I have been to see a purchasing group of press shops. It will tender for six-axis robot arms, each with its stand and a suction tool, to take sheet blanks from a conveyor and lay them in a press. People now do this by hand. Expect 1,500 a year. Bids are scored on price and on measured performance, so this is a middle-priced machine.

**Arm.** 60 kg at 2.05 m, measured to the wrist centre. The load's centre may lie 150 mm ahead of the tool flange and 100 mm off its axis. Cells differ, so the arm must turn 180° each way. Existing grippers need an ISO 9409-1 flange with a 100 mm circle, but M10 threads in place of the standard M8.

**Press work.** Oily blanks weigh up to 8 kg. Their centres go as far as 2.4 m from the robot's vertical axis, onto dies 0.9 to 1.4 m above the floor. The place is 500 mm inside the press, through a gap of 250 mm. Conveyor and press face each other across the robot. They want six blanks a minute, each laid within 2 mm.

**Site.** The stand gets 850 × 650 mm of concrete floor. Robot, stand and tool together may weigh 800 kg, the limit of the smallest hall crane. The drive cabinet is a separate contract; it gives 400 V motor supplies and 24 V. Air is at 6 bar. There is drawing oil everywhere and the cells are hosed down, so they ask for IP67.

**Safety and service.** If power or air fails, the arm must stand still and the blank must stay held. A trapped person must be freed without running the drives. The shops' own fitters must be able to change any motor without taking the arm down.

**Our side.** We are a foundry and machine shop that cuts its own gears. We have no gear-grinding machine, and our boring head stops at 100 mm.

The designer's answer:

**What the loads come to**

60 kg weighs 589 N. Its centre lies 285 mm ahead of the wrist centre and 100 mm to the side if I put the flange 135 mm out, so the lever is 302 mm. Axes 4 and 5 then see 178 N m and axis 6 sees 59 N m. The blank is lighter, but it hangs far out and oil makes it slip. These are two separate cases: weight decides the arm, and grip decides the tool.

**A thin boom, and a stand under the arm**

Could the wrist itself go into the press? With its flange down, it is 100 + 135 = 235 mm high, a cup of 49 mm makes that 284 mm, and the gap is 250 mm. So a boom goes in alone. It is an aluminium tube of 32 × 3 mm that carries two cross arms, two rails and six cups. Hose loops and cups together are about 190 mm high. The cups' centre lies 755 mm from the flange axis, which keeps the wrist outside.

The lower arm is 900 mm long. The wrist centre lies 960 mm forward of the elbow and 175 mm above it, 976 mm in a straight line. With a shoulder 175 mm ahead of axis 1, reach is 175 + 900 + 976 = 2,051 mm.

On the floor, the shoulder would be 495 mm high. The wrist stays 317 mm above the blank, at 1.72 m over a 1.4 m die, and the blank's centre would reach only 2.35 m. A 580 mm stand lifts the shoulder to 1,075 mm, and the reach there becomes 2.69 m. The stand is a 320 mm square tube with 10 mm walls, welded between plates with four ribs. Its top is milled after welding. Eight M16 anchors are to hold it; the shoulder drive's peak alone pulls about 7,400 / (2 × 0.535 + 2 × 0.48) = 3.6 kN on each of four. Their depth must be worked out for the shops' concrete, with the other axes' forces added.

**Wrist motors behind the elbow**

Motors in the wrist would need no long shafts. But the three weigh 13.6 kg, and at 1.88 m they would add 250 N m to a shoulder that has none to spare. Behind the elbow they help to balance the forearm. Their torque goes forward through gears, a tubular shaft for axis 4, and two concentric shafts for axes 5 and 6.

**Six drives against their loads**

Axes 1 to 3 use bought cycloidal reducers, whose own main bearings carry the next link.

- Axis 1: 98/22 × 35 = 156:1, rated 1,960 N m. Its 21 N m motor needs to give 12.6 N m.
- Axis 2: 163:1, rated 2,900 N m. The load asks 589 × 2.18 = 1,280 N m at full stretch. I allow another 1,600 N m for the arm's own weight, an estimate to be tested. That uses all the rated torque. Acceleration draws on the peak of 7,400 N m.
- Axis 3: 161:1, rated 1,225 N m. The load asks 589 × 1.28 = 750 N m, and the forearm about 350 N m by estimate.
- Axis 4: 82.5:1, 300 N m, or 3.6 N m at a 4 N m motor.
- Axis 6: 56:1, 130 N m, or 2.3 N m at the same size of motor.
- Axis 5: 70:1, 250 N m. The mitre gears put axis 6's torque on it too, so its motor must give (250 + 130) / 69.7 = 5.5 N m before losses. It gets a larger motor of 6.7 N m.

Spring brakes hold every axis when the current stops. The shoulder's holds 42 × 163 = 6,800 N m.

**A full turn that still has an end**

A fixed 48 mm buffer in the path of a 20 mm lug at 222 mm radius would cost about 9° each way. So a loose toggle swings 38° to either side and is squeezed against a damper. It has no spring: the lug's flank must throw it back, which depends on modest friction. It must be tried oily and dirty, and given a spring if it sticks.

Axes 2 and 3 have fixed dampers, TPU sleeves on 25 mm pins of hardened 42CrMo4. At axis 2's peak the force is 7,400 / 0.182 = 41 kN. About 20 mm from the pin's seat, that bends it to 540 MPa, and such steel yields at about 750 MPa. The stops are meant for peak torque and a braked overrun, whose force is still to be worked out. After a crash at full speed they are changed. The trade wants that crash held without brakes, and this is missed. The stops, from lugs and toggle to pins, dampers and the castings behind them, have yet to be sized for its energy without shortening the turn, and tested.

**Accurate gears without a gear grinder**

Hypoid pairs would run more smoothly in the wrist, but we cannot make them. I use straight bevels of 13:76 and a pair of mitres. Our own gears are 16MnCr5, cut with stock on the flanks, case-hardened, and ground true to their bores or seats. To grind a flank, the gear is indexed on an angle plate and a dish wheel works in narrow facets. This is slow, and it is the price of our machines. 1,500 robots × 1,067 teeth × 2 flanks make 3.2 million a year, so a gear-grinding firm must do the series, at a price.

The wrist motors are pushed toward their wheels before they are tightened, and shims set the bevels. I expect 1.6, 1.1 and 2.2 minutes of lost motion on axes 4, 5 and 6. The last is 0.7 mm at the farthest cup, 1,087 mm out. Axis 4's last wheel passes 300 / 0.09 = 3.3 kN on a 32 mm face. The mitres are loaded harder: 130 / 0.028 = 4.6 kN on about 12 mm. The life of their flanks and roots must be calculated before release, and the mitres made larger if it falls short.

**Iron below, aluminium above**

Base, gearbox foot, frame and lower arm are ductile iron, for stiffness and for screw threads under heavy torque. Arm housing, forearm and wrist fork are A356, because their weight hangs on the shoulder. The large hollow castings are sand-cast: cores form rooms that solid dies could not release, and patterns suit 1,500 a year. Forearm and wrist covers are simple enough outside for gravity dies; a sand core forms the forearm's room. The rear cover is moulded in PC-ABS, which drawing oil can crack; it needs a soak test under load, and PC-PBT if it fails.

The reducers and large motors sit in bores of 110 to 270 mm, beyond our boring head. Those in the frame are ground to H7. Those in the aluminium housing, and axis 4's bearing seats of 110 and 140 mm, are finish-milled and must each be gauged.

**Holding an oily blank**

Six cups pull 95 N each, 570 N in all. With friction of 0.2, an 8 kg blank slips at (570 − 78) × 0.2 / 8 = 12 m/s². So the cups, not the drives, limit the swing. A thrown blank can hurt, so I use only half the pull: (285 − 78) × 0.2 / 8 = 5.2 m/s². At 1.8 m radius and 1.4 rad/s, speeding up at 2 rad/s², the blank sees 5 m/s², and half a turn takes about 2.9 s. Empty, it returns in 2.1 s at 2 rad/s and 4 rad/s², which leaves 5 s of the cycle. In a power cut, and at the stop buttons, the cabinet must slow the arm as gently, in 1.4 / 2 = 0.7 s, before the brakes close; in a cut it needs stored energy for that.

At the receiver's mouth the boom carries about 73 N m at rest, and 73,000 / 1,815 = 40 MPa. The swing makes that about 45 MPa, and 6061-T6 endures about 95 MPa in fatigue.

The air valve is normally open, so a power cut leaves the vacuum on. A non-return valve keeps it for a time if the air fails. Each cup shuts itself if it is off the blank.

**Cables, oil and water**

One harness enters at the rear of the base, lies there in a bow, and rises through a tube of 52 mm bore; bow and rise together are 670 mm long and must take the twist of axis 1, 180 / 0.67 = 270° per metre each way. The cables' makers have to confirm a life at that, or the bow must grow. It passes the shoulder and elbow in loops. An air hose with a lead winds past the forearm to a swivel with slip rings.

Gear rooms have lip seals and O-rings. Water can still follow the harness down, so the base has four drain holes and the hood beside the forearm's root is open. I prefer draining to trapping water, but it gives up full sealing.

**Building and changing motors**

The frame is joined to its first reducer and the foot on the bench, then lowered onto the base. Second reducer, lower arm, finished upper arm and finished wrist follow, then harness and tool. Notches at each joint set the zeros.

Every motor comes out by four screws; those of axes 4 to 6 lie under the rear cover. The brake leaves with its motor, so the arm must be propped first, and the oil kept from the opening. The pinions of axes 4 to 6 are shrunk into their motors, so spare motors must come with them fitted.

**Verdicts**

- 60 kg: to be tested; axis 2 has no rated torque to spare at full stretch, so an arm that asks more than 1,600 N m must be lightened.
- Reach: met, 2,051 mm.
- Turn: met, 180° each way.
- Flange: met, 100 mm circle, six M10.
- Blank at 2.4 m: met, 2.69 m over the highest die.
- Press gap and depth: met, about 190 mm high for 250 mm and about 580 mm deep for 500 mm, hoses included.
- 8 kg blank: to be tested, as the friction is assumed; the swing must keep to the speed above.
- Six a minute: to be tested.
- Within 2 mm: to be tested. Each minute of play in the first reducer adds 0.7 mm at 2.4 m, and the boom, which the blank bends by about 3.5 mm, must stop swaying first.
- Floor: met, 730 × 570 mm on 850 × 650 mm.
- Mass: met by estimate, 435 + 248 = 683 kg of 800 kg.
- Supplies: met, 400 V, 24 V and 6 bar; the gentle stop must be written into the cabinet's contract.
- IP67: missed; base and hood are drained. All exposed motors, plugs, valves and switches are bought to IP67. The connector box still needs a wall, with a gland that seals 36 wires, 7 cables and a hose, and the swivel needs slip rings as tight. Box and rear cover then need a dip test and a hose test.
- Power or air failure: missed. The brakes hold the arm, but without air the blank stays only while the cups leak little. An air tank behind a non-return valve, sized by a leak test, must feed the ejector until the blank is taken off. The air valve must then open only when the vacuum switch sees a loss, as steady blowing would soon empty the tank. In a power cut it stands open, so a way to save the air then has to be worked out too.
- Freeing a person: not met until a hand battery and a jack are in the parts list. Six guarded buttons on the base lift the brakes. The cabinet's 24 V fails them in a power cut, so a 24 V hand battery must come with each robot and must be kept charged beside it. Its plug takes the place of the cabinet's in the power socket and feeds only the buttons. All six brakes together draw 4 A, so its 5 Ah last 5 / 4 = 1.25 hours. A released joint can sink, so the arm must first be held, by a hand jack that must also come with each robot and serves for motor changes. Its load and its seat under the arm are still to be settled.
- Motor change: met only once that jack is supplied, with the arm propped and such spares.
- Price: not costed; it must be before a bid, with the outside grinding quoted.

The model below doesn't have the stronger stops, the connector box's wall and gland, the tight slip rings, the air tank, the hand battery or the jack. They and their tests hold up its release, and so does the gentle stop until it stands in the cabinet's contract.

design.py (build123d, millimetres) builds the pieces and their assembly, and ends with product, the parts list, where each made piece names the folder of its shop programs. Its other words: bodies: what moves as one, the first standing still; joins: how the copies of a body hold; joints: a tree, each at 0 in the pose drawn; stops: copies that meet at the end of a range; loops: pins that close a linkage; couples: gears, screws, belts and cables; followers: pushed along until they touch; order: each copy with the way it comes from, and how far; show: about six seconds of the product at work; stands: false if it is held, hung or bolted down; mounted: what a wall, door or bench holds; pushed: stays until it is moved on; yearly: how many are made in a year; spec: the ratings, loads, sizes and flows of such a product; drives: what moves each axis; tools: tool points with their payload; harnesses: wires and cables with their ends, holds and runs, cut to length. Part 1 of 6:

FILE: design.py
"""Six-axis industrial robot, 60 kg at 2.05 m, on its pedestal, with a suction boom that feeds a press."""

import math
from bisect import bisect
from collections import namedtuple
from functools import cache
from itertools import accumulate

from build123d import *


# Each link is drawn in its own frame: X forward, Y to the robot's left, Z up.
X, Y, Z, ORIGIN = Vector(1, 0, 0), Vector(0, 1, 0), Vector(0, 0, 1), Vector(0, 0, 0)
BOTH = (-1, 1)

# A machined feature: its places on a face that looks along way, its size, its depth, and the metal cleared above that face.
# Kinds: face, pocket, bore, spigot, lead, slot, slit, groove, recess, drill, ream, spot, tap, port, and bolt (a screw's hole under its head's seat).
CARBIDE_POINT, HSS_POINT = 0.182, 0.3  # length of a drill's point, in diameters
Cut = namedtuple("Cut", "kind at way d depth over point", defaults=(0, 0, CARBIDE_POINT))
Motor = namedtuple("Motor", "square length flange pcd bolt pilot shaft reach")
Reducer = namedtuple("Reducer", "flange body output length front back bolt case_pcd case_bolts output_pcd output_bolts sunk", defaults=(0,))
Gear = namedtuple("Gear", "module teeth shift width bore hub hub_length key", defaults=(0, 0, 0, None))
Key = namedtuple("Key", "width height sunk in_hub length")
Bevel = namedtuple("Bevel", "module teeth mate toe flank", defaults=(0,))  # flank: how far the involute reaches under the pitch line, in modules
Bearing = namedtuple("Bearing", "bore outside width cup", defaults=(0,))
Circlip = namedtuple("Circlip", "seat groove thick band lug")


def polar(radius, angle, way=Z):
    """A step square to way, turned about the X, Y or Z axis from the next one."""
    first, second = (Y, Z) if way.X else (Z, X) if way.Y else (X, Y)
    return (first * math.cos(math.radians(angle)) + second * math.sin(math.radians(angle))) * radius


def ring(centre, way, pcd, count, start=0):
    return [Vector(centre) + polar(pcd / 2, start + 360 * k / count, way) for k in range(count)]


def corners(centre, first, second):
    return [Vector(centre) + first * a + second * b for a in BOTH for b in BOTH]


def tapped_for(bolts, depth, gap=0):
    """The tapped holes that a pattern of screws goes into."""
    return Cut("tap", [p - bolts.way * (bolts.depth + gap) for p in bolts.at], bolts.way, bolts.d, depth)


def dowel_slot(first, second, way, depth):
    """The second of two dowels stands in a slot that points at the first."""
    return Cut("slot", [second - way * depth + (second - first).normalized() * s for s in BOTH], way, DOWEL, 0, depth + 1)


def zero_notch(start, end, way, depth):
    """One of a pair across a joint. With the axis at 0 one blade drops into both, and the turn counter is set there."""
    return Cut("slot", [start - way * depth, end - way * depth], way, NOTCH, 0, depth + 1)


# ---- Axes ----
PEDESTAL_HEIGHT = 580
SHOULDER = Vector(175, 0, 495)
LOWER_ARM_LENGTH = 900
ELBOW_OFFSET = 175
UPPER_ARM_LENGTH = 960
WRIST_LENGTH = 135
POSE = (-2, 32, -9, 0, 67, -1)
RANGES = ((-180, 180), (-90, 150), (-180, 75), (-400, 400), (-125, 120), (-400, 400))

# ---- Shop standards ----
PITCH = {3: 0.5, 4: 0.7, 5: 0.8, 6: 1, 8: 1.25, 10: 1.5, 12: 1.75, 16: 2}
PORT_PITCH = {12: 1.5, 13.16: 1.337}  # M12 x 1.5 oil ports and G1/4 air ports
OIL_PORT, AIR_PORT = PORT_PITCH
CLEARANCE = {3: 3.4, 4: 4.5, 5: 5.5, 6: 6.6, 8: 9, 10: 11, 12: 13.5, 16: 17.5}
HEAD = {3: 5.5, 4: 7, 5: 8.5, 6: 10, 8: 13, 10: 16, 12: 18, 16: 24}
KEY_SIZE = {3: 2.5, 4: 3, 5: 4, 6: 5, 8: 6, 10: 8, 12: 10, 16: 14}
COUNTERBORE = {5: 9.5, 6: 11, 8: 14.5, 10: 18, 12: 22, 16: 36}
DRAFT, STOCK, LEAD_IN, PLAY, PRESS = 1.5, 4, 0.6, 0.04, 0.03
PIN_PRESS, REGISTER_PLAY, END_FLOAT, SLIT, SPRING_PIN, DOWEL = 0.045, 0.15, 0.4, 2, 6, 6
BORE_H7, SPIGOT_H6 = 0.02, 0.015  # the middles of their fields, where the motors and reducers of axes 1 to 3 set their gears' centres
SHIM, WHEEL_SHIM = 1, 0.5  # picked in steps of 0.02 to set the bearings' preload, the cross shaft's float and the mesh of every bevel gear
SEAL_LEAD = (2, 3.5)  # DIN 3760 lead-in of 30 degrees on a shaft that is pushed into a seal: depth, length
RIDGE, RIDGE_DRAFT = 5.8, 1.1  # stock at the parting, on machined faces that stand upright in the mould
CORD, CORD_GROOVE_DEPTH, CORD_GROOVE_WIDTH = 2.5, 2, 3.4  # O-rings on spigots
FACE_CORD, FACE_GROOVE_DEPTH, FACE_GROOVE_WIDTH = 2, 1.6, 2.5  # O-rings between flat faces
GASKET, GASKET_FITTED = 6, 4  # closed-cell foam
NOTCH, NOTCH_DEPTH = 4, 2  # the zero notches of all six axes

# ---- Bought drives and standard parts ----
MAIN_MOTOR = Motor(140, 225, 16, 165, 10, 110, 24, 40)
ELBOW_MOTOR = Motor(130, 200, 15, 145, 8, 110, 24, 40)
WRIST_MOTOR = Motor(80, 164, 11, 90, 6, 50, 22, 9)
TILT_MOTOR = WRIST_MOTOR._replace(square=100, pcd=115)  # the mitres put the torque of axis 6 onto the tilt housing, so this one carries 250 + 130 N m
COVERED_MOTORS = {4: WRIST_MOTOR, 5: TILT_MOTOR, 6: WRIST_MOTOR}
PILOT_LENGTH, MOTOR_KEY, PINION_SHANK = 7, (8, 3, 24), (16, 22, 0.02)  # shank: diameter, length, interference
MESH_PLAY = 0.25  # in the wrist motors' registers: each motor is pushed toward its wheel to set the backlash, then screwed tight
SWING_REDUCER = Reducer(320, 270, 230, 100, 55, 78, 12, 296, 16, 190, 12)
SHOULDER_REDUCER = Reducer(300, 250, 215, 106, 40, 66, 12, 276, 16, 180, 16)
ELBOW_REDUCER = Reducer(226, 182, 156, 80, 10, 38, 10, 203, 16, 126, 12, 10)
TUBE_FRONT_BEARING = Bearing(100, 140, 25, 20)  # 32920
TUBE_REAR_BEARING = Bearing(80, 110, 20, 16)  # 32916
TILT_BEARING = Bearing(60, 85, 17, 14)  # 32912
FLANGE_BEARING = Bearing(40, 68, 19, 14.5)  # 32008
PINION_BEARING = Bearing(20, 42, 15, 12)  # 32004
OUTER_BEARING = Bearing(30, 47, 9)  # 6906
OUTER_FRONT_BEARING = Bearing(35, 55, 10)  # 6907
COUNTER_BEARING, ROLLER_TRACK, ROLLER_RIB = Bearing(15, 35, 11), 19.3, 2.5  # NJ202
END_BEARING = Bearing(12, 28, 8)  # 6001
NEEDLE_BEARING = Bearing(28, 35, 20)  # HK2820
INNER_NEEDLES = Bearing(18, 24, 12)  # HK1812
THRUST_BEARING, THRUST_WASHER = Bearing(35, 52, 2), 3.5  # AXK3552 and LS3552
SLIDE_WASHER = Bearing(28, 48, 1.5)  # ISO 6525
DECK_SEAL, TUBE_SEAL, WRIST_SEAL = Bearing(60, 80, 8), Bearing(110, 140, 10), Bearing(60, 75, 8)
OUTER_SEAL, OUTER_FRONT_SEAL, INNER_SEAL = Bearing(30, 42, 7), Bearing(35, 47, 7), Bearing(18, 24, 3)  # they keep the oil of axis 4 and that of the wrist out of the forearm
SMALL_CLIP, PINION_CLIP = Circlip(15, 14.3, 1, 2.2, 3.6), Circlip(17, 16.2, 1, 2.3, 3.8)  # DIN 471
LARGE_CLIP, FRONT_CLIP = Circlip(30, 28.6, 1.5, 3.5, 5), Circlip(35, 33, 1.5, 3.9, 5.6)
SHORT_KEY, LONG_KEY = Key(5, 5, 3, 2.3, 12), Key(5, 5, 3, 2.3, 20)  # DIN 6885-1
REAR_KEY, FRONT_KEY = Key(8, 5, 3.1, 2, 18), Key(10, 6, 3.7, 2.4, 18)  # DIN 6885-3, the low form for hollow shafts
SHAFT_NUT, NUT_PITCH, NUT_RELIEF = Bearing(20, 32, 6), 1, (18.4, 2)  # KM4, DIN 981; the thread's run-out: root, width
TRUNK_CLIP, BASE_CLIP, BRANCH_CLIP, CLIP_BAND, CLIP_TAB, CLIP_LEG, CLIP_POST, CLIP_STUD = 35, 26, 18, 2.8, 2, 11, 45, 6

# ---- Gears ----
# Every flank is ground after hardening, true to the ground bore or seats. The backlash comes off each gear's teeth, the spur gears' by their module.
# The wrist motors and the bevels' shims are set at the tightest tooth: axes 4, 5 and 6 then have 1.6, 1.1 and 2.2 minutes of arc of lost motion.
BACKLASH, BEVEL_BACKLASH = {0.8: 0, 1: 0.005, 2: 0.02, 2.5: 0.05}, 0.005  # modules 2 and 2.5 run on fixed centres
PRESSURE_ANGLE = 20
SWING_PINION, CENTRE_WHEEL = Gear(2.5, 22, 0, 20, 24, 40, 14), Gear(2.5, 98, 0, 18, 72)
WRIST_PINION = Gear(1, 13, 0.4, 12)
WRIST_PINIONS = {4: WRIST_PINION, 5: WRIST_PINION._replace(width=13), 6: WRIST_PINION}
COUNTER_WHEEL, TILT_WHEEL, TURN_WHEEL = Gear(1, 155, -0.4, 10, 17, 32, 16, LONG_KEY), Gear(1, 155, -0.4, 12, 30, 44, 8, REAR_KEY), Gear(1, 125, -0.4, 10, 15, 28, 5, SHORT_KEY)
COUNTER_PINION, ROLL_WHEEL = Gear(2, 13, 0.5, 34), Gear(2, 90, -0.5, 32, 56, 90, 2)  # 920 MPa on the flanks at the rated torque, 1300 at the peak
INPUT_GEAR, HOLLOW_INPUT_GEAR = Gear(2, 40, 0, 12, 17, 30, 17, LONG_KEY), Gear(2, 40, 0, 12, 35, 52, 7, FRONT_KEY)
BEVEL_PINION, BEVEL_WHEEL = Bevel(2, 13, 76, 0.7, 0.6), Bevel(2, 76, 13, 0.7)
MITRE, SPLINE = Bevel(4, 16, 16, 0.72, 0.7), Gear(0.8, 28, 0.35, 9.5, 21)
BEVEL_ANGLE, BEVEL_ADDENDUM, BEVEL_DEDENDUM = 30, 0.85, 1


def light_press(d):
    """The interference of a k5 journal or an N7 seat."""
    return round(0.0026 * math.sqrt(d), 3)


def journal(bearing):
    return round(bearing.bore + light_press(bearing.bore), 3)


def seat_for(bearing):
    return round(bearing.outside - light_press(bearing.outside), 3)


def warm_seat(outside):
    """An R7 seat in aluminium, which still grips a steel ring at 80 C; the casting is warmed to take the ring."""
    return round(0.9993 * outside, 3)


def shrunk_bore(gear):
    """The hub is warmed to 170 C and shrunk on: friction carries the reversing torque, and the key only backs it up."""
    return round(0.9987 * gear.bore, 3)


def sliding_seat(bearing):
    """A G7 seat, in which the outer ring follows the shaft's length."""
    return bearing.outside + PLAY / 2


def centres(a, b):
    return a.module * (a.teeth + b.teeth) / 2


# ---- End stops of axes 1 to 3 ----
# They hold a drive at its peak torque and cushion an overrun that the brakes have slowed; after a crash they are changed.
DAMPER, DAMPER_PIN, DAMPER_HEAD = (48, 32), (25, 36), (28, 4)  # diameter, height; diameter, sunk; diameter, height

# ---- Pedestal ----
FLOOR_PLATE = (-420, 310, 285, 25)  # rear, front, half width, thickness
TOP_PLATE, TOP_PLATE_BLANK = (-395, 295, 256, 30), 32  # its top is milled flat after welding
PLATE_CORNER, VENT, ANCHOR_HOLE = 25, 60, 18
COLUMN, COLUMN_WALL, COLUMN_CORNER = 320, 10, 20
COLUMN_HEIGHT = PEDESTAL_HEIGHT - FLOOR_PLATE[3] - TOP_PLATE[3]
RIB_THICK, RIB_FOOT, RIB_HEAD, RIB_SNIPE = 16, 120, 92, 15
ANCHORS = Cut("bolt", [Vector(x, s * y, FLOOR_PLATE[3]) for x, y in ((195, 250), (255, 195), (-305, 250), (-365, 195)) for s in BOTH], Z, 16, FLOOR_PLATE[3])  # bonded, five diameters apart

# ---- Base ----
FOOT_OUTLINE = [(290, 85), (272, 125), (272, 215), (232, 256), (-70, 256), (-290, 188), (-290, 100)]  # left half
FOOT_RELIEF, FOOT_HEIGHT, BASE_FLOOR, BASE_TOP, BASE_BORE = 2, 36, 10, 75, 350
DRUM = [(0, 20), (250, 20), (246, 62, 14), (232, 73, 6), (209.5, 73), (209, BASE_TOP + STOCK), (0, BASE_TOP + STOCK)]
DRUM_ROOM = [(0, BASE_FLOOR), (238, BASE_FLOOR, 10), (235, 54, 10), (171, 54, 5), (169, 125), (0, 125)]
GUSSET, GUSSET_THICK, GUSSET_ANGLES = (225, 294, 240, 30, 68), 16, (26, 55)  # inner, outer and crest radius, bottom, top
BOX_FRONT, BOX_REAR, BOX_HALF, BOX_TOP = -227, -386, 127, 170
BOX_ROOM = (-372, -241, 114, 146)  # rear, front, half width, top
LID_CENTRE, LID_SIZE, LID_WINDOW = Vector(-328, 0, BOX_TOP), (112, 240), (80, 206)
PANEL_CENTRE, PANEL_SIZE, PANEL_WINDOW = Vector(BOX_REAR, 0, 84), (240, 140), (206, 106)
LID_THICK, PANEL_THICK = 3, 4
LID_HOLES = [(x, y) for x in (-49, 49) for y in (-112, 0, 112)]
PANEL_HOLES = [(x, y) for x in (-112, 0, 112) for y in (-62, 62)]
# The frame's lug swings the toggle aside and squeezes it against a damper that stands right behind the point of contact.
# Wherever the toggle is left, its round nose stays well inside the lug's path, so that the lug's flank throws it back from either side
TOGGLE_PIVOT, TOGGLE_LENGTH, TOGGLE_WIDTH, TOGGLE_EYE, TOGGLE_THICK, TOGGLE_SWING = Vector(-252, 0, BOX_TOP), 51, 16, 34, 25, 38
TOGGLE_CONTACT, PIVOT_SHOULDER, PIVOT_LENGTH = 34, 16, 40
PIVOT_SUNK = PIVOT_LENGTH - TOGGLE_THICK - 0.5
SWING_DAMPERS = [TOGGLE_PIVOT + polar(TOGGLE_CONTACT, s * TOGGLE_SWING) + polar((TOGGLE_WIDTH + DAMPER[0]) / 2, s * (TOGGLE_SWING + 90)) for s in BOTH]
BASE_CLIP_AT, SILL = Vector(-300, 56, 38), (-246, -238, 18)  # the sill keeps water from axis 1 out of the connector box: rear, front, top
BUSHING = (25, 17.5, 18)
BASE_BOLTS = Cut("bolt", [Vector(x, s * y, 33) for x, y in ((238, 160), (194, 214), (-255, 162)) for s in BOTH], Z, 16, 33, 12)
BASE_CUTS = {
    "front pads": Cut("pocket", [Vector(212, s * 186, 0) for s in BOTH], -Z, 120, 0, STOCK),
    "rear pads": Cut("pocket", [Vector(p.X, p.Y, 0) for p in BASE_BOLTS.at[4:]], -Z, 68, 0, STOCK),
    "bushing bores": Cut("bore", [Vector(p.X, p.Y, 0) for p in BASE_BOLTS.at[:2]], -Z, BUSHING[0], 9),
    "top face": Cut("face", [Z * BASE_TOP], Z, 422, 330, STOCK),
    "foot register": Cut("bore", [Z * BASE_TOP], Z, BASE_BORE, 8),
    "foot threads": Cut("tap", ring(Z * BASE_TOP, Z, 396, 20, 9), Z, 12, 26),
    "base screws": BASE_BOLTS,
    "lid face": Cut("face", [Vector(-310, 0, BOX_TOP)], Z, (180, 270), 0, STOCK),
    "lid threads": Cut("tap", [LID_CENTRE + Vector(x, y, 0) for x, y in LID_HOLES], Z, 5, 11),
    "lid groove": Cut("groove", [LID_CENTRE], Z, (LID_WINDOW[0] + 7, LID_WINDOW[1] + 7, 10.5)),
    "pivot seat": Cut("pocket", [TOGGLE_PIVOT], Z, PIVOT_SHOULDER, PIVOT_SUNK),
    "pivot thread": Cut("tap", [TOGGLE_PIVOT - Z * PIVOT_SUNK], Z, 12, 22),
    "damper pin holes": Cut("ream", SWING_DAMPERS, Z, *DAMPER_PIN, point=HSS_POINT),
    "clip thread": Cut("tap", [BASE_CLIP_AT], Z, 6, 12),
    "drains": Cut("drill", ring(Z * BASE_FLOOR, Z, 240, 4, 45), Z, 10, BASE_FLOOR),  # for water that follows the harness down axis 1
    "panel face": Cut("face", [PANEL_CENTRE], -X, (270, 190), 0, 6),
    "panel threads": Cut("tap", [PANEL_CENTRE + Vector(0, y, z) for y, z in PANEL_HOLES], -X, 5, 9.5),
    "panel groove": Cut("groove", [PANEL_CENTRE], -X, (PANEL_WINDOW[0] + 7, PANEL_WINDOW[1] + 7, 13.5)),
}
# Connector plate and boards
POWER_SOCKET_AT, POWER_SOCKET, POWER_CUTOUT, POWER_HOLES = (-35, -22), (113, 45, 28), (86, 35), (51.5, 16)  # size 16B bulkhead housing
ROUND_SOCKETS = {"signal": ((50, -24), 23), "customer": ((84, -24), 16), "air": ((84, 12), 14)}
BATTERY_CLIP_AT, EARTH_AT, BATTERY = (20, 43), (-80, 25), (28, 54)
BOARD_THICK, BOARD_POST, WELD_STUD, STUD_FLANGE = 1.6, 14, 12, 1
MEASURING_BOARD, MEASURING_BOARD_Y = (74, 112), 44
BRAKE_BOARD, BRAKE_BOARD_Y = (74, 84), -58
BOARD_HOLE_EDGE, BOARD_HOLE, BOARD_CORNER = 5, 3.2, 3
BUTTONS, BUTTON_HOLE = [(x, y) for x in (-20, 2) for y in (-22, 0, 22)], 14

# ---- Gearbox foot: the cone between base and first reducer ----
SWING_FACE = 100
FOOT_PARTING, FOOT_TOP = 76, 140
FOOT_CONE = [(23, FOOT_PARTING), (150, FOOT_PARTING, 4), (154, 65), (179, 65), (180, 71, 3), (221.8, 71), (222, FOOT_PARTING), (221, 90, 12), (184, FOOT_TOP, 8), (168, FOOT_TOP, 4), (165, 100, 10),
             (126, 100, 3), (124, 108), (24, 108)]
CABLE_TUBE = (60, 52, 74, 254)  # outside, bore, bottom, top
GROMMET_GROOVE, GROMMET_SKIRT, GROMMET_NOSE = (58.6, 2, 2), 5, 4  # groove: root, from the tube's end, width
FOOT_BOLTS = Cut("bolt", [p + Z * 22 for p in BASE_CUTS["foot threads"].at], Z, 12, 22, 44)
DRAIN, DRAIN_SUMP = Vector(212, 0, 90), (42, 72)  # the plug at the front
SWING_SCREW_TURN = 180 / SWING_REDUCER.output_bolts
FOOT_CUTS = {
    "spigot end": Cut("face", [Z * 69], -Z, 364, 290, STOCK),
    "spigot": Cut("spigot", [Z * BASE_TOP], -Z, BASE_BORE - 2 * REGISTER_PLAY, 454, 6),
    "screw face": Cut("pocket", [Z * 80], -Z, 220, 0, STOCK),
    "reducer screws": Cut("bolt", ring(Z * 80, Z, SWING_REDUCER.output_pcd, SWING_REDUCER.output_bolts, SWING_SCREW_TURN), -Z, 12, 20),
    "rim": Cut("face", [Z * (SWING_FACE + 4)], Z, 254, 220, STOCK),
    "reducer register": Cut("bore", [Z * (SWING_FACE + 4)], Z, SWING_REDUCER.output + REGISTER_PLAY, 4, STOCK),
    "O-ring groove": Cut("groove", [Z * SWING_FACE], Z, 167),
    "tube bore": Cut("bore", [Z * SWING_FACE], Z, CABLE_TUBE[0], 21),
    "foot screws": FOOT_BOLTS,
    "drain flat": Cut("slot", [Vector(DRAIN.X + 10, s * 12, BASE_TOP - 1) for s in BOTH], Z, 20, 0, 34),
    "sump": Cut("slot", [Vector(x, 0, DRAIN.Z - 6) for x in DRAIN_SUMP], Z, 12, 0, SWING_FACE - DRAIN.Z + 7),
    "drain": Cut("port", [DRAIN], X, OIL_PORT, DRAIN.X - DRAIN_SUMP[1], point=HSS_POINT),
    "axis 1 notch": zero_notch(Vector(166, 0, FOOT_TOP), Vector(188, 0, FOOT_TOP), Z, NOTCH_DEPTH),
}

# ---- Frame ----
FRAME_BOTTOM, DECK = SWING_FACE + SWING_REDUCER.back, 260
SHOULDER_FACE, RING_FLOOR, SHOULDER_MOTOR_FACE = -90, 19, 45
RING_FACE = SHOULDER_FACE + SHOULDER_REDUCER.back
SWING_MOTOR_ANGLE, CENTRE_WHEEL_Z, CENTRE_HUB = 127, 213, 100
SWING_MOTOR_AT = polar(centres(SWING_PINION, CENTRE_WHEEL), SWING_MOTOR_ANGLE) + Z * DECK
SKIRT = [(0, FRAME_BOTTOM - 2.4), (168, FRAME_BOTTOM - 2.4), (170, 184, 5), (190, 194, 6), (190, 208, 8), (150, 222), (0, 226)]
GEAR_ROOM = [(0, 118), (131, 124), (131, 236, 5), (34, 236), (34, 298), (0, 300)]
# The column flares out to the skirt's rim: height, rear, front, right, left, and fullness
FRAME_COLUMN = [(200, -187, 187, -187, 187, 2), (214, -178, 188, -180, 179, 2), (232, -156, 196, -163, 158, 2.1), (258, -116, 212, -134, 124, 2.3), (286, -60, 237, -110, 103, 2.6),
                (320, 10, 272, -93, 95, 3.1), (360, 40, 306, -86, 90, 3.5), (410, 44, 332, -84, 86, 3.5), (440, 40, 330, -84, 84, 3.5)]
COLUMN_BACK, FRAME_WALL = 46, 11  # behind the column, the deck is open for the harness and the motor of axis 1
FRAME_RING = [(0, RING_FACE - STOCK), (161, RING_FACE - STOCK, 3), (162, 0), (161, 24, 4), (152, 28, 4), (150, 80, 10), (141, 93, 3), (0, 93)]
MOTOR_WELL = [(0, SHOULDER_MOTOR_FACE + STOCK), (131, SHOULDER_MOTOR_FACE + STOCK, 6), (134, 100), (0, 100)]
MOTOR_PAD, BRACKET_PAD = (-170, -10, 207, 268, 196), (-94, -12, 204, 268, 168)  # rear, front, bottom, top, reach
PINION_PAD = (-148, -32, 198, 224, 175)  # it joins the motor's pad to the skirt, and is the oil-tight wall round the pinion's well
LUG_RADIUS, LUG_ANGLE, LUG_WIDTH, LUG_FACE, LUG_LEAD = 182, -50, 40, -33, 15
LUG_OUTLINE = [(110, 96), (160, 96, 5), (162, -LUG_FACE, 5), (198, -LUG_FACE, 8), (198, 112, 16), (110, 150)]  # from axis 2, and outward
LUG_ROOT = (60, 96, 72, 20)  # behind the dampers the lug widens: where it starts, where it ends, its width there, and the blends
LUG_PAD, LUG_PAD_HALF, LUG_WALL = (80, 230, 80, 160), 60, 16  # round the lug's root the arm's wall is thicker inward
SHOULDER_DAMPER_ANGLES = (RANGES[1][0] + LUG_ANGLE - LUG_LEAD, RANGES[1][1] + LUG_ANGLE + LUG_LEAD)
SHOULDER_DAMPERS = [SHOULDER + Y * RING_FACE + polar(LUG_RADIUS, a, Y) for a in SHOULDER_DAMPER_ANGLES]
SWING_LUG, SWING_LUG_ROOT = (222, 20, 212), (200, 160, 60)  # reach, width, top; where it starts to widen, where it ends, and its width there
BRACKET_HOLES = [Vector(-62, y, DECK) for y in (-100, -145)]
FRAME_CUTS = {
    "underside": Cut("face", [Z * FRAME_BOTTOM], -Z, 2 * SWING_LUG[0] + 4, 250, 6),
    "reducer 1 register": Cut("bore", [Z * FRAME_BOTTOM], -Z, SWING_REDUCER.body + BORE_H7, 24),
    "reducer 1 threads": Cut("tap", ring(Z * FRAME_BOTTOM, Z, SWING_REDUCER.case_pcd, SWING_REDUCER.case_bolts), -Z, 12, 20),
    "seal face": Cut("pocket", [Z * 238], -Z, 96, 0, 3),
    "seal bore": Cut("bore", [Z * 238], -Z, DECK_SEAL.outside, DECK_SEAL.width + 1),
    "deck": Cut("face", [Vector(-111, 14, DECK)], Z, (210, 460, 40), 0, 9),
    "motor 1 register": Cut("bore", [SWING_MOTOR_AT], Z, MAIN_MOTOR.pilot + BORE_H7, PILOT_LENGTH + 1),
    "pinion well": Cut("pocket", [SWING_MOTOR_AT], Z, 64, 50),
    "motor 1 threads": Cut("tap", ring(SWING_MOTOR_AT, Z, MAIN_MOTOR.pcd, 4, 45), Z, 10, 17),
    "bracket threads": Cut("tap", BRACKET_HOLES, Z, 10, 17),
    "axis 1 oil ports": Cut("port", [Vector(-112, 22, DECK), Vector(-72, -40, DECK)], Z, OIL_PORT, 26),
    "ring face": Cut("pocket", [SHOULDER + Y * RING_FACE], -Y, 308, 0, STOCK),
    "reducer 2 register": Cut("bore", [SHOULDER + Y * RING_FACE], -Y, SHOULDER_REDUCER.body + BORE_H7, RING_FLOOR - RING_FACE),
    "reducer 2 threads": Cut("tap", ring(SHOULDER + Y * RING_FACE, Y, SHOULDER_REDUCER.case_pcd, SHOULDER_REDUCER.case_bolts), -Y, 12, 22),
    "damper seats": Cut("spot", SHOULDER_DAMPERS, -Y, DAMPER[0] + 2, 0, 78),
    "damper pin holes": Cut("ream", SHOULDER_DAMPERS, -Y, *DAMPER_PIN),
    "motor 2 face": Cut("pocket", [SHOULDER + Y * SHOULDER_MOTOR_FACE], Y, 246, 0, STOCK),
    "motor 2 register": Cut("bore", [SHOULDER + Y * RING_FLOOR], -Y, MAIN_MOTOR.pilot + BORE_H7, SHOULDER_MOTOR_FACE - RING_FLOOR + 0.5),  # bored through, in line with the reducer's
    "motor 2 lead-in": Cut("lead", [SHOULDER + Y * SHOULDER_MOTOR_FACE], Y, MAIN_MOTOR.pilot, PILOT_LENGTH),
    "motor 2 threads": Cut("tap", ring(SHOULDER + Y * SHOULDER_MOTOR_FACE, Y, MAIN_MOTOR.pcd, 4, 45), Y, 10, 17),
    "axis 2 oil ports": Cut("port", ring(SHOULDER + Y * SHOULDER_MOTOR_FACE, Y, 210, 2), Y, OIL_PORT, 27),
    "axis 1 notch": zero_notch(Vector(168, 0, FRAME_BOTTOM), Vector(SWING_LUG[0] + 2, 0, FRAME_BOTTOM), -Z, NOTCH_DEPTH),
    "axis 2 notch": zero_notch(*[SHOULDER + Y * (RING_FACE - STOCK) + polar(r, LUG_ANGLE, Y) for r in (152, 164)], -Y, NOTCH_DEPTH),
}
CENTRE_BOLTS = Cut("bolt", ring(Z * 11, Z, 87, 8), Z, 6, 11, 7)
# The cable bracket stands upright: outward, up, and its thickness toward the rear.
BRACKET_X, BRACKET_THICK, BRACKET_BEND, BRACKET_CORNER, BRACKET_FOOT = -20, 6, 8, 8, (80, 165, 62)
BRACKET_OUTLINE = [(165, 285), (215, 300), (305, 345), (305, 475), (270, 475), (262, 400), (225, 350), (95, 345), (50, 403), (10, 403), (10, 326, 4), (-20, 318), (-20, 288), (80, 292, 4)]
BRACKET_CLIPS = [((132, 291), 90), ((-8, 303), -35), ((23, 390), 180)]  # screw, and the way from it to the harness

# ---- Lower arm: rows along it of inner and outer side, rear and front, and fullness ----
ELBOW_FACE, ARM_WALL = -165, 8
ARM_ROWS = [(z, inner, outer, -half, half, n) for z, inner, outer, half, n in (
    (-150, 112, 140, 14, 2.5), (-143, 100, 156, 45, 3), (-125, 94, 172, 83, 3.5), (-90, 92, 190, 120, 4), (-40, 92, 204, 145, 4), (10, 92, 209, 150, 4),
    (90, 92, 215, 138, 4), (190, 93, 233, 117, 4), (310, 96, 247, 105, 4), (450, 105, 258, 98, 4), (610, 119, 270, 93, 4), (725, 126, 275, 93, 4),
    (795, 166, 267, 98, 4), (900, 167, 246, 108, 4), (950, 167, 236, 97, 4), (985, 169, 225, 68, 3.5), (1002, 174, 213, 36, 3), (1008, 184, 203, 11, 2.5))]
ELBOW_ON_ARM = Z * LOWER_ARM_LENGTH
ARM_HUBS = ((ORIGIN, SHOULDER_FACE, 122, 22, 55, 104), (ELBOW_ON_ARM, ELBOW_FACE, 92, 18, 38, 77))  # centre, face, radius, thickness, hole, window
HATCH_CENTRE, HATCH_SIZE, HATCH_WINDOW, HATCH_THICK, HATCH_POST = Vector(0, -98, 440), (84, 110), (66, 66), 6, (22, 0)
HATCH_HOLES = [(x, y) for x in (-30, 30) for y in (-45, 45)]
FRONT_BOSS, ARM_BOSS = Vector(97, -162, 652), (24, 14)  # diameter, height
ARM_BOSSES = [(Vector(0, -269, 530), -Y), (Vector(0, -280, 730), -Y), (FRONT_BOSS, X)]
ARM_REBATE = [(110, 134, 120), (220, 102, 131), (500, 80, 152), (512, 100, 153)]  # along the inner front edge: height, floor, outer side
# The dampers of axis 3 strike milled seats in the ends of a ledge under the elbow, 1.5 degrees past the range
ELBOW_STOP_RADIUS, ELBOW_DAMPER_ANGLES, STOP_SEAT = 155, (40, 65), DAMPER[0] + 8
STOP_LEDGE, STOP_LEDGE_HALF = [(675, 182), (725, 130, 12), (785, 130, 4), (785, 182)], 90  # up and outward
LEDGE_ROOM, LEDGE_ROOM_HALF = (722, 775, 140, 190), 55
STOP_SEATS = [ELBOW_ON_ARM + Y * ELBOW_FACE + polar(ELBOW_STOP_RADIUS, a + end, Y) for a, end in zip(ELBOW_DAMPER_ANGLES, RANGES[2])]
LOWER_ARM_CUTS = {
    "shoulder rim": Cut("face", [Y * (SHOULDER_FACE + 4)], Y, 250, 205, 8),
    "shoulder register": Cut("bore", [Y * (SHOULDER_FACE + 4)], Y, SHOULDER_REDUCER.output + REGISTER_PLAY, 4, 8),
    "elbow rim": Cut("face", [ELBOW_ON_ARM + Y * (ELBOW_FACE + 4)], Y, 190, 146, 8),
    "elbow register": Cut("bore", [ELBOW_ON_ARM + Y * (ELBOW_FACE + 4)], Y, ELBOW_REDUCER.output + REGISTER_PLAY, 4, 8),
    "stop seats": Cut("pocket", STOP_SEATS, Y, STOP_SEAT, 0, 36),
    "equipment thread": Cut("tap", [FRONT_BOSS], X, 8, 18),
    "hatch face": Cut("face", [HATCH_CENTRE], Y, (100, 122), 0, 6),
    "hatch threads": Cut("tap", [HATCH_CENTRE + Vector(x, 0, z) for x, z in HATCH_HOLES], Y, 6, 26),
    "shoulder screws": Cut("bolt", ring(Y * (SHOULDER_FACE - 22), Y, SHOULDER_REDUCER.output_pcd, SHOULDER_REDUCER.output_bolts), -Y, 12, 22, 8),
    "elbow screws": Cut("bolt", ring(ELBOW_ON_ARM + Y * (ELBOW_FACE - 18), Y, ELBOW_REDUCER.output_pcd, ELBOW_REDUCER.output_bolts), -Y, 10, 18, 8),
    "axis 2 notch": zero_notch(*[Y * LUG_FACE + polar(r, LUG_ANGLE, Y) for r in (160, 200)], Y, NOTCH_DEPTH),
    "axis 3 notch": zero_notch(*[ELBOW_ON_ARM + Vector(-r, ELBOW_FACE + 4, 0) for r in (83, 95)], Y, NOTCH_DEPTH),
}

# ---- Arm housing: its origin lies on axis 4, above the elbow ----
ELBOW = Z * -ELBOW_OFFSET
HUB_FACE, HUB_FLOOR, ELBOW_MOTOR_FACE, HUB_RADIUS, SADDLE = ELBOW_FACE + ELBOW_REDUCER.back, -82, -55, 118, -106
NOSE_END, CASE_FRONT, CASE_FLOOR, CASE_REAR, MOTOR_PLATE, ARM_REAR = 330, -68, -80, -130, 16, -322
PLATE_REAR, ROLL_FACE, FRONT_SEAT, TOP_PAD = CASE_REAR - MOTOR_PLATE, -36, 293, (55, 325, 42, 88)
# From the gear case the skin draws in to the nose: how much of the case's outline is left at each place, on the side of the hood and on that of the elbow
BARREL_RADIUS = 80
HOUSING_ROWS = [(-144, 1, 1), (-105, 1, 1), (-66, 0.975, 0.985), (-25, 0.92, 0.86), (25, 0.83, 0.5), (80, 0.7, 0.26), (135, 0.545, 0.18), (190, 0.37, 0.13), (245, 0.18, 0.08), (296, 0.04, 0.03)]
UNDERSIDE = [(CASE_FRONT, -SADDLE), (160, -SADDLE, 20), (190, 90, 20), (310, 80)]  # forward and down; the motor of axis 3 lies under it
# The hood is a dry passage beside the nose: the harness goes in at a window by the valve, and out to the motors through its floor and the gland
HOOD_WALL, HOOD_ROOM, HOOD_WINDOW, HOOD_DRAIN = 6.5, (48, 226, 50), ((176, 20), (212, 30), 20), (84, 148, 60, 100)  # room: inner side, front, top; window: its ends, radius
HOOD_TONGUE, TONGUE_TIP = (30, 140, -12), (176, 14)  # it reaches under the barrel and lightens the saddle: rear, front, inner side; its tip: front, inner side
NOSE_WALL = [(0, -90), (102, -90), (102, -24, 8), (92, 4, 20), (79, 54, 20), (79, 280), (0, 280)]
NOSE_ROOM = [(0, -90), (94, -90), (94, -34, 3), (66, -34), (64, -39), (52, -39), (52, -19), (50, -19), (50, -6), (66, -6, 3), (68, -23, 4), (85, -23, 4), (84, 2, 20), (71, 50, 20),
             (71, 268, 10), (63, 283), (63, 296), (67, 296), (67, 380), (0, 384)]
SADDLE_ROOM, LOBE_POCKET_AT, LOBE_POCKET = [(22, 58), (95, 41), (142, 97), (80, 97), (52, 74), (22, 72)], (121, 142), 32  # forward and down
COUNTER_ANGLE, MOTOR_ANGLES = -27, {4: -40, 5: -52, 6: -135}
COUNTER = polar(centres(COUNTER_PINION, ROLL_WHEEL), COUNTER_ANGLE, X)
MOTORS = {4: COUNTER + polar(centres(WRIST_PINION, COUNTER_WHEEL), MOTOR_ANGLES[4], X),
          5: polar(centres(WRIST_PINION, TILT_WHEEL), MOTOR_ANGLES[5], X),
          6: polar(centres(WRIST_PINION, TURN_WHEEL), MOTOR_ANGLES[6], X)}
GLAND, GLAND_HOLE, GLAND_BORE, GLAND_ROOM, SUMP = Vector(0, 201, -28), 33, 25, 45, Vector(0, ELBOW_MOTOR_FACE + STOCK, -112)
# A rubber insert seals round each wire and cable, and what runs down the sleeve drains in front of it
GLAND_INSERT, GLAND_WAYS, GLAND_DRAIN = (-20, 0), [(5.7, 7.5, 3), (1.3, 15.5, 6), (2.5, 20.5, 12)], 4  # rear, front; hole, circle, count
# Outlines round a row of circles, seen from the front.
CASE_LOBES = [(ORIGIN, 101), (MOTORS[6], 62), (SUMP, 53), (Vector(0, 160, -100), 61), (Vector(0, 180, -40), 54)]
CASE_ROOM = [(ORIGIN, 93), (MOTORS[6], 49), (SUMP, 26), (Vector(0, 0, -122), 28), (MOTORS[4], 46), (COUNTER, 83)]
COVER_END_LOBES = [(Vector(0, 0, -25), 88), (MOTORS[6], 57), (Vector(0, -44, -108), 47), (MOTORS[4], 55), (Vector(0, 150, -46), 62)]
COVER_WALL, COVER_INSET, COVER_BLEND, COVER_WASHER, POST = 2.5, 2, 20, (6.7, 19, 3), 13
COVER_POSTS = [Vector(0, 25, 0), Vector(0, 122, -24), Vector(0, -48, -108), Vector(0, 98, -125)]
NOSE_BOSS = Vector(310, -79, -50)  # for the air hose's clip
SIDE_BOSS = Vector(37, -70, 60)
ELBOW_DAMPERS = [ELBOW + polar(ELBOW_STOP_RADIUS, a, Y) for a in ELBOW_DAMPER_ANGLES]
PLATE_BOLTS = Cut("bolt", [Vector(CASE_REAR - 9, y, z) for y, z in ((-12, 86), (-77, 41), (-97, -52), (-68, -146), (52, -149), (168, -146), (207, -86), (164, 9), (78, 56))], -X, 6, 9, 7)
PLATE_BOSS = (7, 15)  # inside the case, round each screw: radius, length
PLATE_DOWELS = [Vector(CASE_REAR, -96, -90), Vector(CASE_REAR, 186, -2)]
SHELF, SHELF_THICK = (92, 322, 62), 6  # the valve's plate: rear, front, half width
VALVE, VALVE_AT = (80, 124, 56), Vector(162, 10, TOP_PAD[3] + SHELF_THICK)
VALVE_HOLES, SHELF_CLIP, SHELF_POST = [(162, -47), (162, 52)], (268, -50), (240, 0)
HOUSING_CUTS = {
    "hub face": Cut("face", [ELBOW + Vector(25, HUB_FACE, 20)], -Y, (300, 290), 0, STOCK),
    "reducer 3 register": Cut("bore", [ELBOW + Y * HUB_FACE], -Y, ELBOW_REDUCER.body + BORE_H7, HUB_FLOOR - HUB_FACE),
    "reducer 3 threads": Cut("tap", ring(ELBOW + Y * HUB_FACE, Y, ELBOW_REDUCER.case_pcd, ELBOW_REDUCER.case_bolts), -Y, 10, 25),
    "damper pin holes": Cut("ream", [p + Y * HUB_FACE for p in ELBOW_DAMPERS], -Y, *DAMPER_PIN),
    "clip thread": Cut("tap", [NOSE_BOSS], -Y, 6, 12),
    "side thread": Cut("tap", [SIDE_BOSS], -Y, 8, 10),
    "motor 3 face": Cut("face", [ELBOW + Vector(27.5, ELBOW_MOTOR_FACE, -27.5)], Y, (190, 190, 31.5), 0, STOCK),
    "motor 3 register": Cut("bore", [ELBOW + Y * HUB_FLOOR], -Y, ELBOW_MOTOR.pilot + BORE_H7, ELBOW_MOTOR_FACE - HUB_FLOOR + 0.5),  # bored through, in line with the reducer's
    "motor 3 lead-in": Cut("lead", [ELBOW + Y * ELBOW_MOTOR_FACE], Y, ELBOW_MOTOR.pilot, PILOT_LENGTH),
    "motor 3 threads": Cut("tap", ring(ELBOW + Y * ELBOW_MOTOR_FACE, Y, ELBOW_MOTOR.pcd, 4, 45), Y, 8, 18),
    "axis 3 oil ports": Cut("port", [ELBOW + Y * ELBOW_MOTOR_FACE + polar(80, a, Y) for a in (90, 180)], Y, OIL_PORT, 28),
    "rear face": Cut("face", [Vector(CASE_REAR, 61, -32)], -X, (352, 276), 0, 6),
    "rear bearing face": Cut("pocket", [X * ROLL_FACE], -X, 136, 0, STOCK),
    "rear bearing seat": Cut("bore", [X * ROLL_FACE], -X, warm_seat(TUBE_REAR_BEARING.outside), SHIM + TUBE_REAR_BEARING.width),
    "countershaft face": Cut("spot", [COUNTER + X * ROLL_FACE], -X, 50, 0, STOCK),
    "countershaft seat": Cut("bore", [COUNTER + X * ROLL_FACE], -X, warm_seat(COUNTER_BEARING.outside), COUNTER_BEARING.width),
    "countershaft relief": Cut("spot", [COUNTER + X * (ROLL_FACE + 13)], -X, 28, 0, 2),
    "plate threads": tapped_for(PLATE_BOLTS, 14),
    "plate dowels": Cut("ream", PLATE_DOWELS, -X, DOWEL, 10),
    "nose face": Cut("face", [X * NOSE_END], X, 176, 120, 6),
    "front bearing seat": Cut("bore", [X * NOSE_END], X, warm_seat(TUBE_FRONT_BEARING.outside), NOSE_END - FRONT_SEAT),
    "equipment pad": Cut("face", [Vector(190, 0, TOP_PAD[3])], Z, (280, 100), 0, 6),
    "equipment threads": Cut("tap", corners((170, 0, TOP_PAD[3]), X * 65, Y * 30), Z, 8, 16),
    "post relief": Cut("drill", [Vector(*SHELF_POST, TOP_PAD[3])], Z, 6.8, 2),
    "axis 4 oil port": Cut("port", [Vector(74, 0, TOP_PAD[3])], Z, OIL_PORT, 20),  # it drains with the upper arm turned on its back
    "window lip": Cut("slot", [Vector(182, 116, 32), Vector(212, 97, 32)], Z, 36, 0, 26),  # milled back to a blunt edge where the harness enters the hood
    "axis 3 notch": zero_notch(*[ELBOW + Vector(-r, HUB_FACE, 0) for r in (113, HUB_RADIUS + 2)], -Y, NOTCH_DEPTH),
    "axis 4 notch": zero_notch(Vector(NOSE_END, 0, 77), Vector(NOSE_END, 0, 88), X, NOTCH_DEPTH),
}
PLATE_CUTS = {
    "motor registers": Cut("bore", [p + X * CASE_REAR for p in MOTORS.values()], X, WRIST_MOTOR.pilot + MESH_PLAY, MOTOR_PLATE + 0.5),
    "bearing seats": Cut("bore", [p + X * CASE_REAR for p in (ORIGIN, COUNTER)], X, sliding_seat(END_BEARING), END_BEARING.width + END_FLOAT),
    "bearing reliefs": Cut("spot", [p + X * (CASE_REAR - 10) for p in (ORIGIN, COUNTER)], X, 22, 0, 2),
    "dowel hole": Cut("ream", PLATE_DOWELS[:1], X, DOWEL, 8),
    "dowel slot": dowel_slot(*PLATE_DOWELS, X, 8),
    "gland hole": Cut("pocket", [GLAND + X * CASE_REAR], X, GLAND_HOLE, MOTOR_PLATE + 0.5),
    "motor lead-ins": Cut("lead", [p + X * PLATE_REAR for p in MOTORS.values()], -X, WRIST_MOTOR.pilot + MESH_PLAY),
    "plate screws": PLATE_BOLTS,
    "motor threads": Cut("tap", [q for axis, p in MOTORS.items() for q in ring(p + X * PLATE_REAR, X, COVERED_MOTORS[axis].pcd, 4, 45)], -X, 6, 11),
    "post threads": Cut("tap", [p + X * PLATE_REAR for p in COVER_POSTS], -X, 6, 11.5),
}

# ---- Tubular shaft and forearm ----
TUBE_FLANGE, TUBE_RADIUS, FOREARM_REAR, FOREARM_RADIUS, FOREARM_PILOT = NOSE_END + 2, 76, 352, 74, 100
WRIST_JOINT = 840
TUBE_ROOM = [(0, -90), (19, -90), (19, -25), (31, -5, 10), (32, 230, 20), (41, 290, 20), (41, 400), (0, 400)]
FOREARM_BOLTS = Cut("bolt", ring(X * (TUBE_FLANGE + 9), X, 129, 12, 15), -X, 8, 11, 9)
ROLL_PCD, ROLL_RIM, ROLL_WEB = 68, 150, 14  # the wheel's web is sunk inside its rim, and the screws' heads lie on it
ROLL_BOLTS = Cut("bolt", ring(Z * ROLL_WEB, Z, ROLL_PCD, 10), -Z, 6, 20)
ROLL_PINS = Cut("drill", ring(Z * ROLL_WEB, Z, ROLL_PCD, 2, 90), -Z, SPRING_PIN, ROLL_BOLTS.depth + 1)
FOREARM_BARREL = [(0, FOREARM_REAR - 7), (FOREARM_RADIUS, FOREARM_REAR - 3), (FOREARM_RADIUS, 385, 20), (72, 405, 20), (71, 596, 5), (55, 602), (0, 602)]
# The skin runs on past the wrist joint and is cut off there, so that it keeps its full width round the O-ring's groove
FOREARM_ROWS = [(x, -wide, wide, -high, high, n) for x, wide, high, n in ((570, 63, 63, 2), (630, 65, 63, 2), (700, 88, 59, 2.5), (770, 124, 55, 3.2), (800, 131, 54, 3.5), (WRIST_JOINT + 60, 131, 54, 3.5))]
FOREARM_ROOM = [(0, 300), (47, 303), (47, 380), (65, 405, 10), (64, 591, 4), (55, 596), (0, 596)]
CHAMBER_RADIUS, CHAMBER_FLOOR, BEARING_WALL = 43.5, 795, 774
PINION_OFFSET = centres(INPUT_GEAR, INPUT_GEAR)
WRIST_CORD_RADIUS = 46.6
WRIST_LUG = (817, 54, 99, FOREARM_RADIUS)  # rear, inner side, outer side, top
WRIST_BOLTS = Cut("bolt", corners(X * (WRIST_JOINT - 20), Y * 85, Z * 62), -X, 10, 20)
WRIST_DOWELS = [Vector(0, s * 70, s * 57) for s in BOTH]
HOSE_BOSSES = {"lower": (Vector(690, -30, -62), -Z), "upper": (Vector(760, -30, 62), Z)}
FILLER = Vector(824, 33, 55)  # the wrist's oil goes in over the input gears
FOREARM_CUTS = {
    "rear face": Cut("face", [X * FOREARM_REAR], -X, 160, 84, 8),
    "register": Cut("bore", [X * FOREARM_REAR], -X, FOREARM_PILOT, 5),
    "tube threads": tapped_for(FOREARM_BOLTS, 17),
    "O-ring groove": Cut("groove", [X * FOREARM_REAR], -X, 110),
    "wrist face": Cut("face", [X * WRIST_JOINT], X, (270, 160), 0, 8),
    "bearing face": Cut("pocket", [X * CHAMBER_FLOOR], X, 66, 0, STOCK),
    "bearing seat": Cut("bore", [X * CHAMBER_FLOOR], X, sliding_seat(OUTER_FRONT_BEARING), OUTER_FRONT_BEARING.width),
    "seal bore": Cut("bore", [X * (CHAMBER_FLOOR - OUTER_FRONT_BEARING.width)], X, OUTER_FRONT_SEAL.outside, OUTER_FRONT_SEAL.width + 1),
    "wrist screws": Cut("drill", [p + X * WRIST_BOLTS.depth for p in WRIST_BOLTS.at], X, CLEARANCE[10], 25),
    "dowels": Cut("ream", [p + X * WRIST_JOINT for p in WRIST_DOWELS], X, DOWEL, 10),
    "filler seat": Cut("spot", [FILLER], Z, 26, 0, STOCK),
    "filler": Cut("port", [FILLER], Z, OIL_PORT, 18),
    **{f"{name} screw seats": Cut("slot", [Vector(WRIST_JOINT - 30, side * y, s * 53.5) for side in BOTH for y in (54, 100)], Z * s, 20, 0, 24) for name, s in (("lower", -1), ("upper", 1))},
    **{f"{name} clip seat": Cut("spot", [p], way, 36, 0, STOCK) for name, (p, way) in HOSE_BOSSES.items()},
    **{f"{name} clip thread": Cut("tap", [p], way, 6, 12) for name, (p, way) in HOSE_BOSSES.items()},
}
# Along the drive shafts
PINION_START = PLATE_REAR + WRIST_MOTOR.reach
COUNTER_WHEEL_X, TILT_WHEEL_X, TURN_WHEEL_X = -83, -107, -112  # the faces without a hub
MESH_MIDDLES = {4: COUNTER_WHEEL_X - COUNTER_WHEEL.width / 2, 5: TILT_WHEEL_X + TILT_WHEEL.width / 2, 6: TURN_WHEEL_X - TURN_WHEEL.width / 2}
PINION_TEETH = {axis: x - WRIST_PINIONS[axis].width / 2 - PINION_START for axis, x in MESH_MIDDLES.items()}  # from the end of the motor's shaft
PINION_NECK, HOB_RUN_OUT = 11.2, 7
TILT_GEAR_X, TURN_GEAR_X, INNER_FRONT = 803, 820, 853
OUTER_SHAFT, OUTER_BORE, INNER_SHAFT, COUNTER_SHAFT, TUBE_SPIGOT = 36, 21, INNER_NEEDLES.bore, 22, 8

# ---- Wrist: its origin is where axes 4, 5 and 6 meet ----
FORK_REAR = WRIST_JOINT - UPPER_ARM_LENGTH
CHEEK_RADIUS, CHEEK_INNER, CHEEK_CREST, CHEEK_OUTER = 100, 61, 82, 110
# Each cheek swells like a cushion, into the dome of its cover: the distance from the middle, the radius round axis 5, and that of its tail
CHEEK_ROWS = [(CHEEK_INNER, 85, 62), (65, 92, 68), (72, 97.5, 73), (CHEEK_CREST, CHEEK_RADIUS, 75), (93, 98.8, 72), (103, 95.8, 63), (CHEEK_OUTER + 3, 90.8, 42)]
BRIDGE_ROWS = [(x, -wide, wide, -high, high, 3.5) for x, wide, high in ((FORK_REAR - 8, 131, 54), (-112, 131, 54), (-92, 113, 49), (-68, 96, 42))]
CROTCH, CROTCH_SLOPE = -72, 0.7
FORK_PADS = (-94, 22, 132)  # the flats that it is set up on: front, half height, reach
CHEEK_ROOM = [(33.5, 50), (34.7, 91), (49, 91), (51, 70, 4), (73, 70, 4), (75, 120), (0, 120), (0, 50)]
PINION_BOSS = [(0, 65), (21, 65), (29, 73, 5), (29, 100), (0, 100)]  # round each pinion's bearings
CARTRIDGE, CARTRIDGE_FLANGE, CARTRIDGE_PCD = 48, (70, 4), 59
PINION_HEAD, PINION_CUPS = 77, (93, 106)  # from axis 5: the back of the teeth, and the backs of the two cups
CARTRIDGE_FRONT = PINION_CUPS[0] - PINION_BEARING.cup
COVER_BORE, COVER_RADIUS, COVER_CROWN, COVER_SPIGOT, COVER_PCD = 156, 92, 20, 8, 170

TILT_SEAT, TILT_HALF, TILT_RADIUS, TILT_FRONT, NOSE_RADIUS, NOSE_PILOT = 72, 58, 62, 70, 55, 80
TILT_COLLAR = (55, 42)  # the step beside each cheek: radius, and how far from the middle
TRUNNION_END, TRUNNION_HEAD, WHEEL_SEAT, WHEEL_WEB, WHEEL_BORE = TILT_HALF - 7, 68, 103, 7, 34
TRUNNION_SHOULDER, HUB_TOP = TILT_SEAT + TILT_BEARING.width + SHIM, WHEEL_SEAT - WHEEL_SHIM
WHEEL_PCD, SPINDLE_PCD = 47, 42
SLEEVE_TOP, NEEDLE_FLOORS = TRUNNION_SHOULDER + 3, (72, 77)  # the shoulders of the cross shaft's bearings, in the trunnion and in the sleeve
MITRE_FRONT, MITRE_BACK, MITRE_END = 22, 37, 45
SPLINE_START, SPLINE_SEAT, SPLINE_PRESS = 24, SPLINE.bore - 0.01, 0.01  # a mitre gear is centred by its ground bore, and goes onto the tight flanks warm
THRUST_FACE = MITRE_BACK + THRUST_BEARING.width + THRUST_WASHER + WHEEL_SHIM
REAR_CONE, FRONT_CUP, NOSE_TIP, FLANGE_BACK = 55, 86, 117, 119
FLANGE, FLANGE_PCD, FLANGE_PILOT, FLANGE_DOWEL = 125, 100, 63, 8
SWIVEL_ANGLE, SWIVEL_SCREW, SWIVEL_SPACER = 45, 106, 9
COVER_BOLTS = Cut("bolt", ring(Z * 4, Z, COVER_PCD, 8, 22.5), Z, 5, 4, 10)
WHEEL_BOLTS = Cut("bolt", ring(Z * (WHEEL_SEAT + WHEEL_WEB - PINION_OFFSET), Z, WHEEL_PCD, 8), Z, 6, WHEEL_WEB)
WHEEL_PINS = Cut("drill", ring(Z * WHEEL_BOLTS.at[0].Z, Z, WHEEL_PCD, 4, 22.5), Z, SPRING_PIN, WHEEL_WEB + 1)
SLEEVE_BOLTS = Cut("bolt", ring(Z * (SLEEVE_TOP - 9), Z, WHEEL_PCD, 8), Z, 5, SLEEVE_TOP - 9 - TRUNNION_END, 9)
CARTRIDGE_BOLTS = Cut("bolt", ring(Z * (CARTRIDGE_FLANGE[1] - FORK_REAR), Z, CARTRIDGE_PCD, 4, 45), Z, 5, CARTRIDGE_FLANGE[1])
NOSE_BOLTS = Cut("bolt", ring(Z * (NOSE_TIP - 8), Z, 94, 8, 22.5), Z, 6, NOSE_TIP - 8 - TILT_FRONT, 8)
FLANGE_BOLTS = Cut("bolt", ring(Z * (WRIST_LENGTH - 7), Z, SPINDLE_PCD, 8), Z, 6, 6)
FLANGE_PINS = Cut("drill", ring(Z * FLANGE_BOLTS.at[0].Z, Z, SPINDLE_PCD, 2, 22.5), Z, SPRING_PIN, FLANGE_BOLTS.depth + 1)
FLANGE_CUTS = {
    "shaft screws": FLANGE_BOLTS,
    "pin holes": FLANGE_PINS,
    "tool threads": Cut("tap", ring(Z * WRIST_LENGTH, Z, FLANGE_PCD, 6, 30), Z, 10, 19),
    "dowel hole": Cut("ream", [Vector(-FLANGE_PCD / 2, 0, WRIST_LENGTH)], Z, FLANGE_DOWEL, 9),
    "axis 6 notch": zero_notch(*[Vector(-FLANGE / 2 - r, 0, FLANGE_BACK) for r in (-NOTCH, NOTCH)], -Z, NOTCH_DEPTH),
}
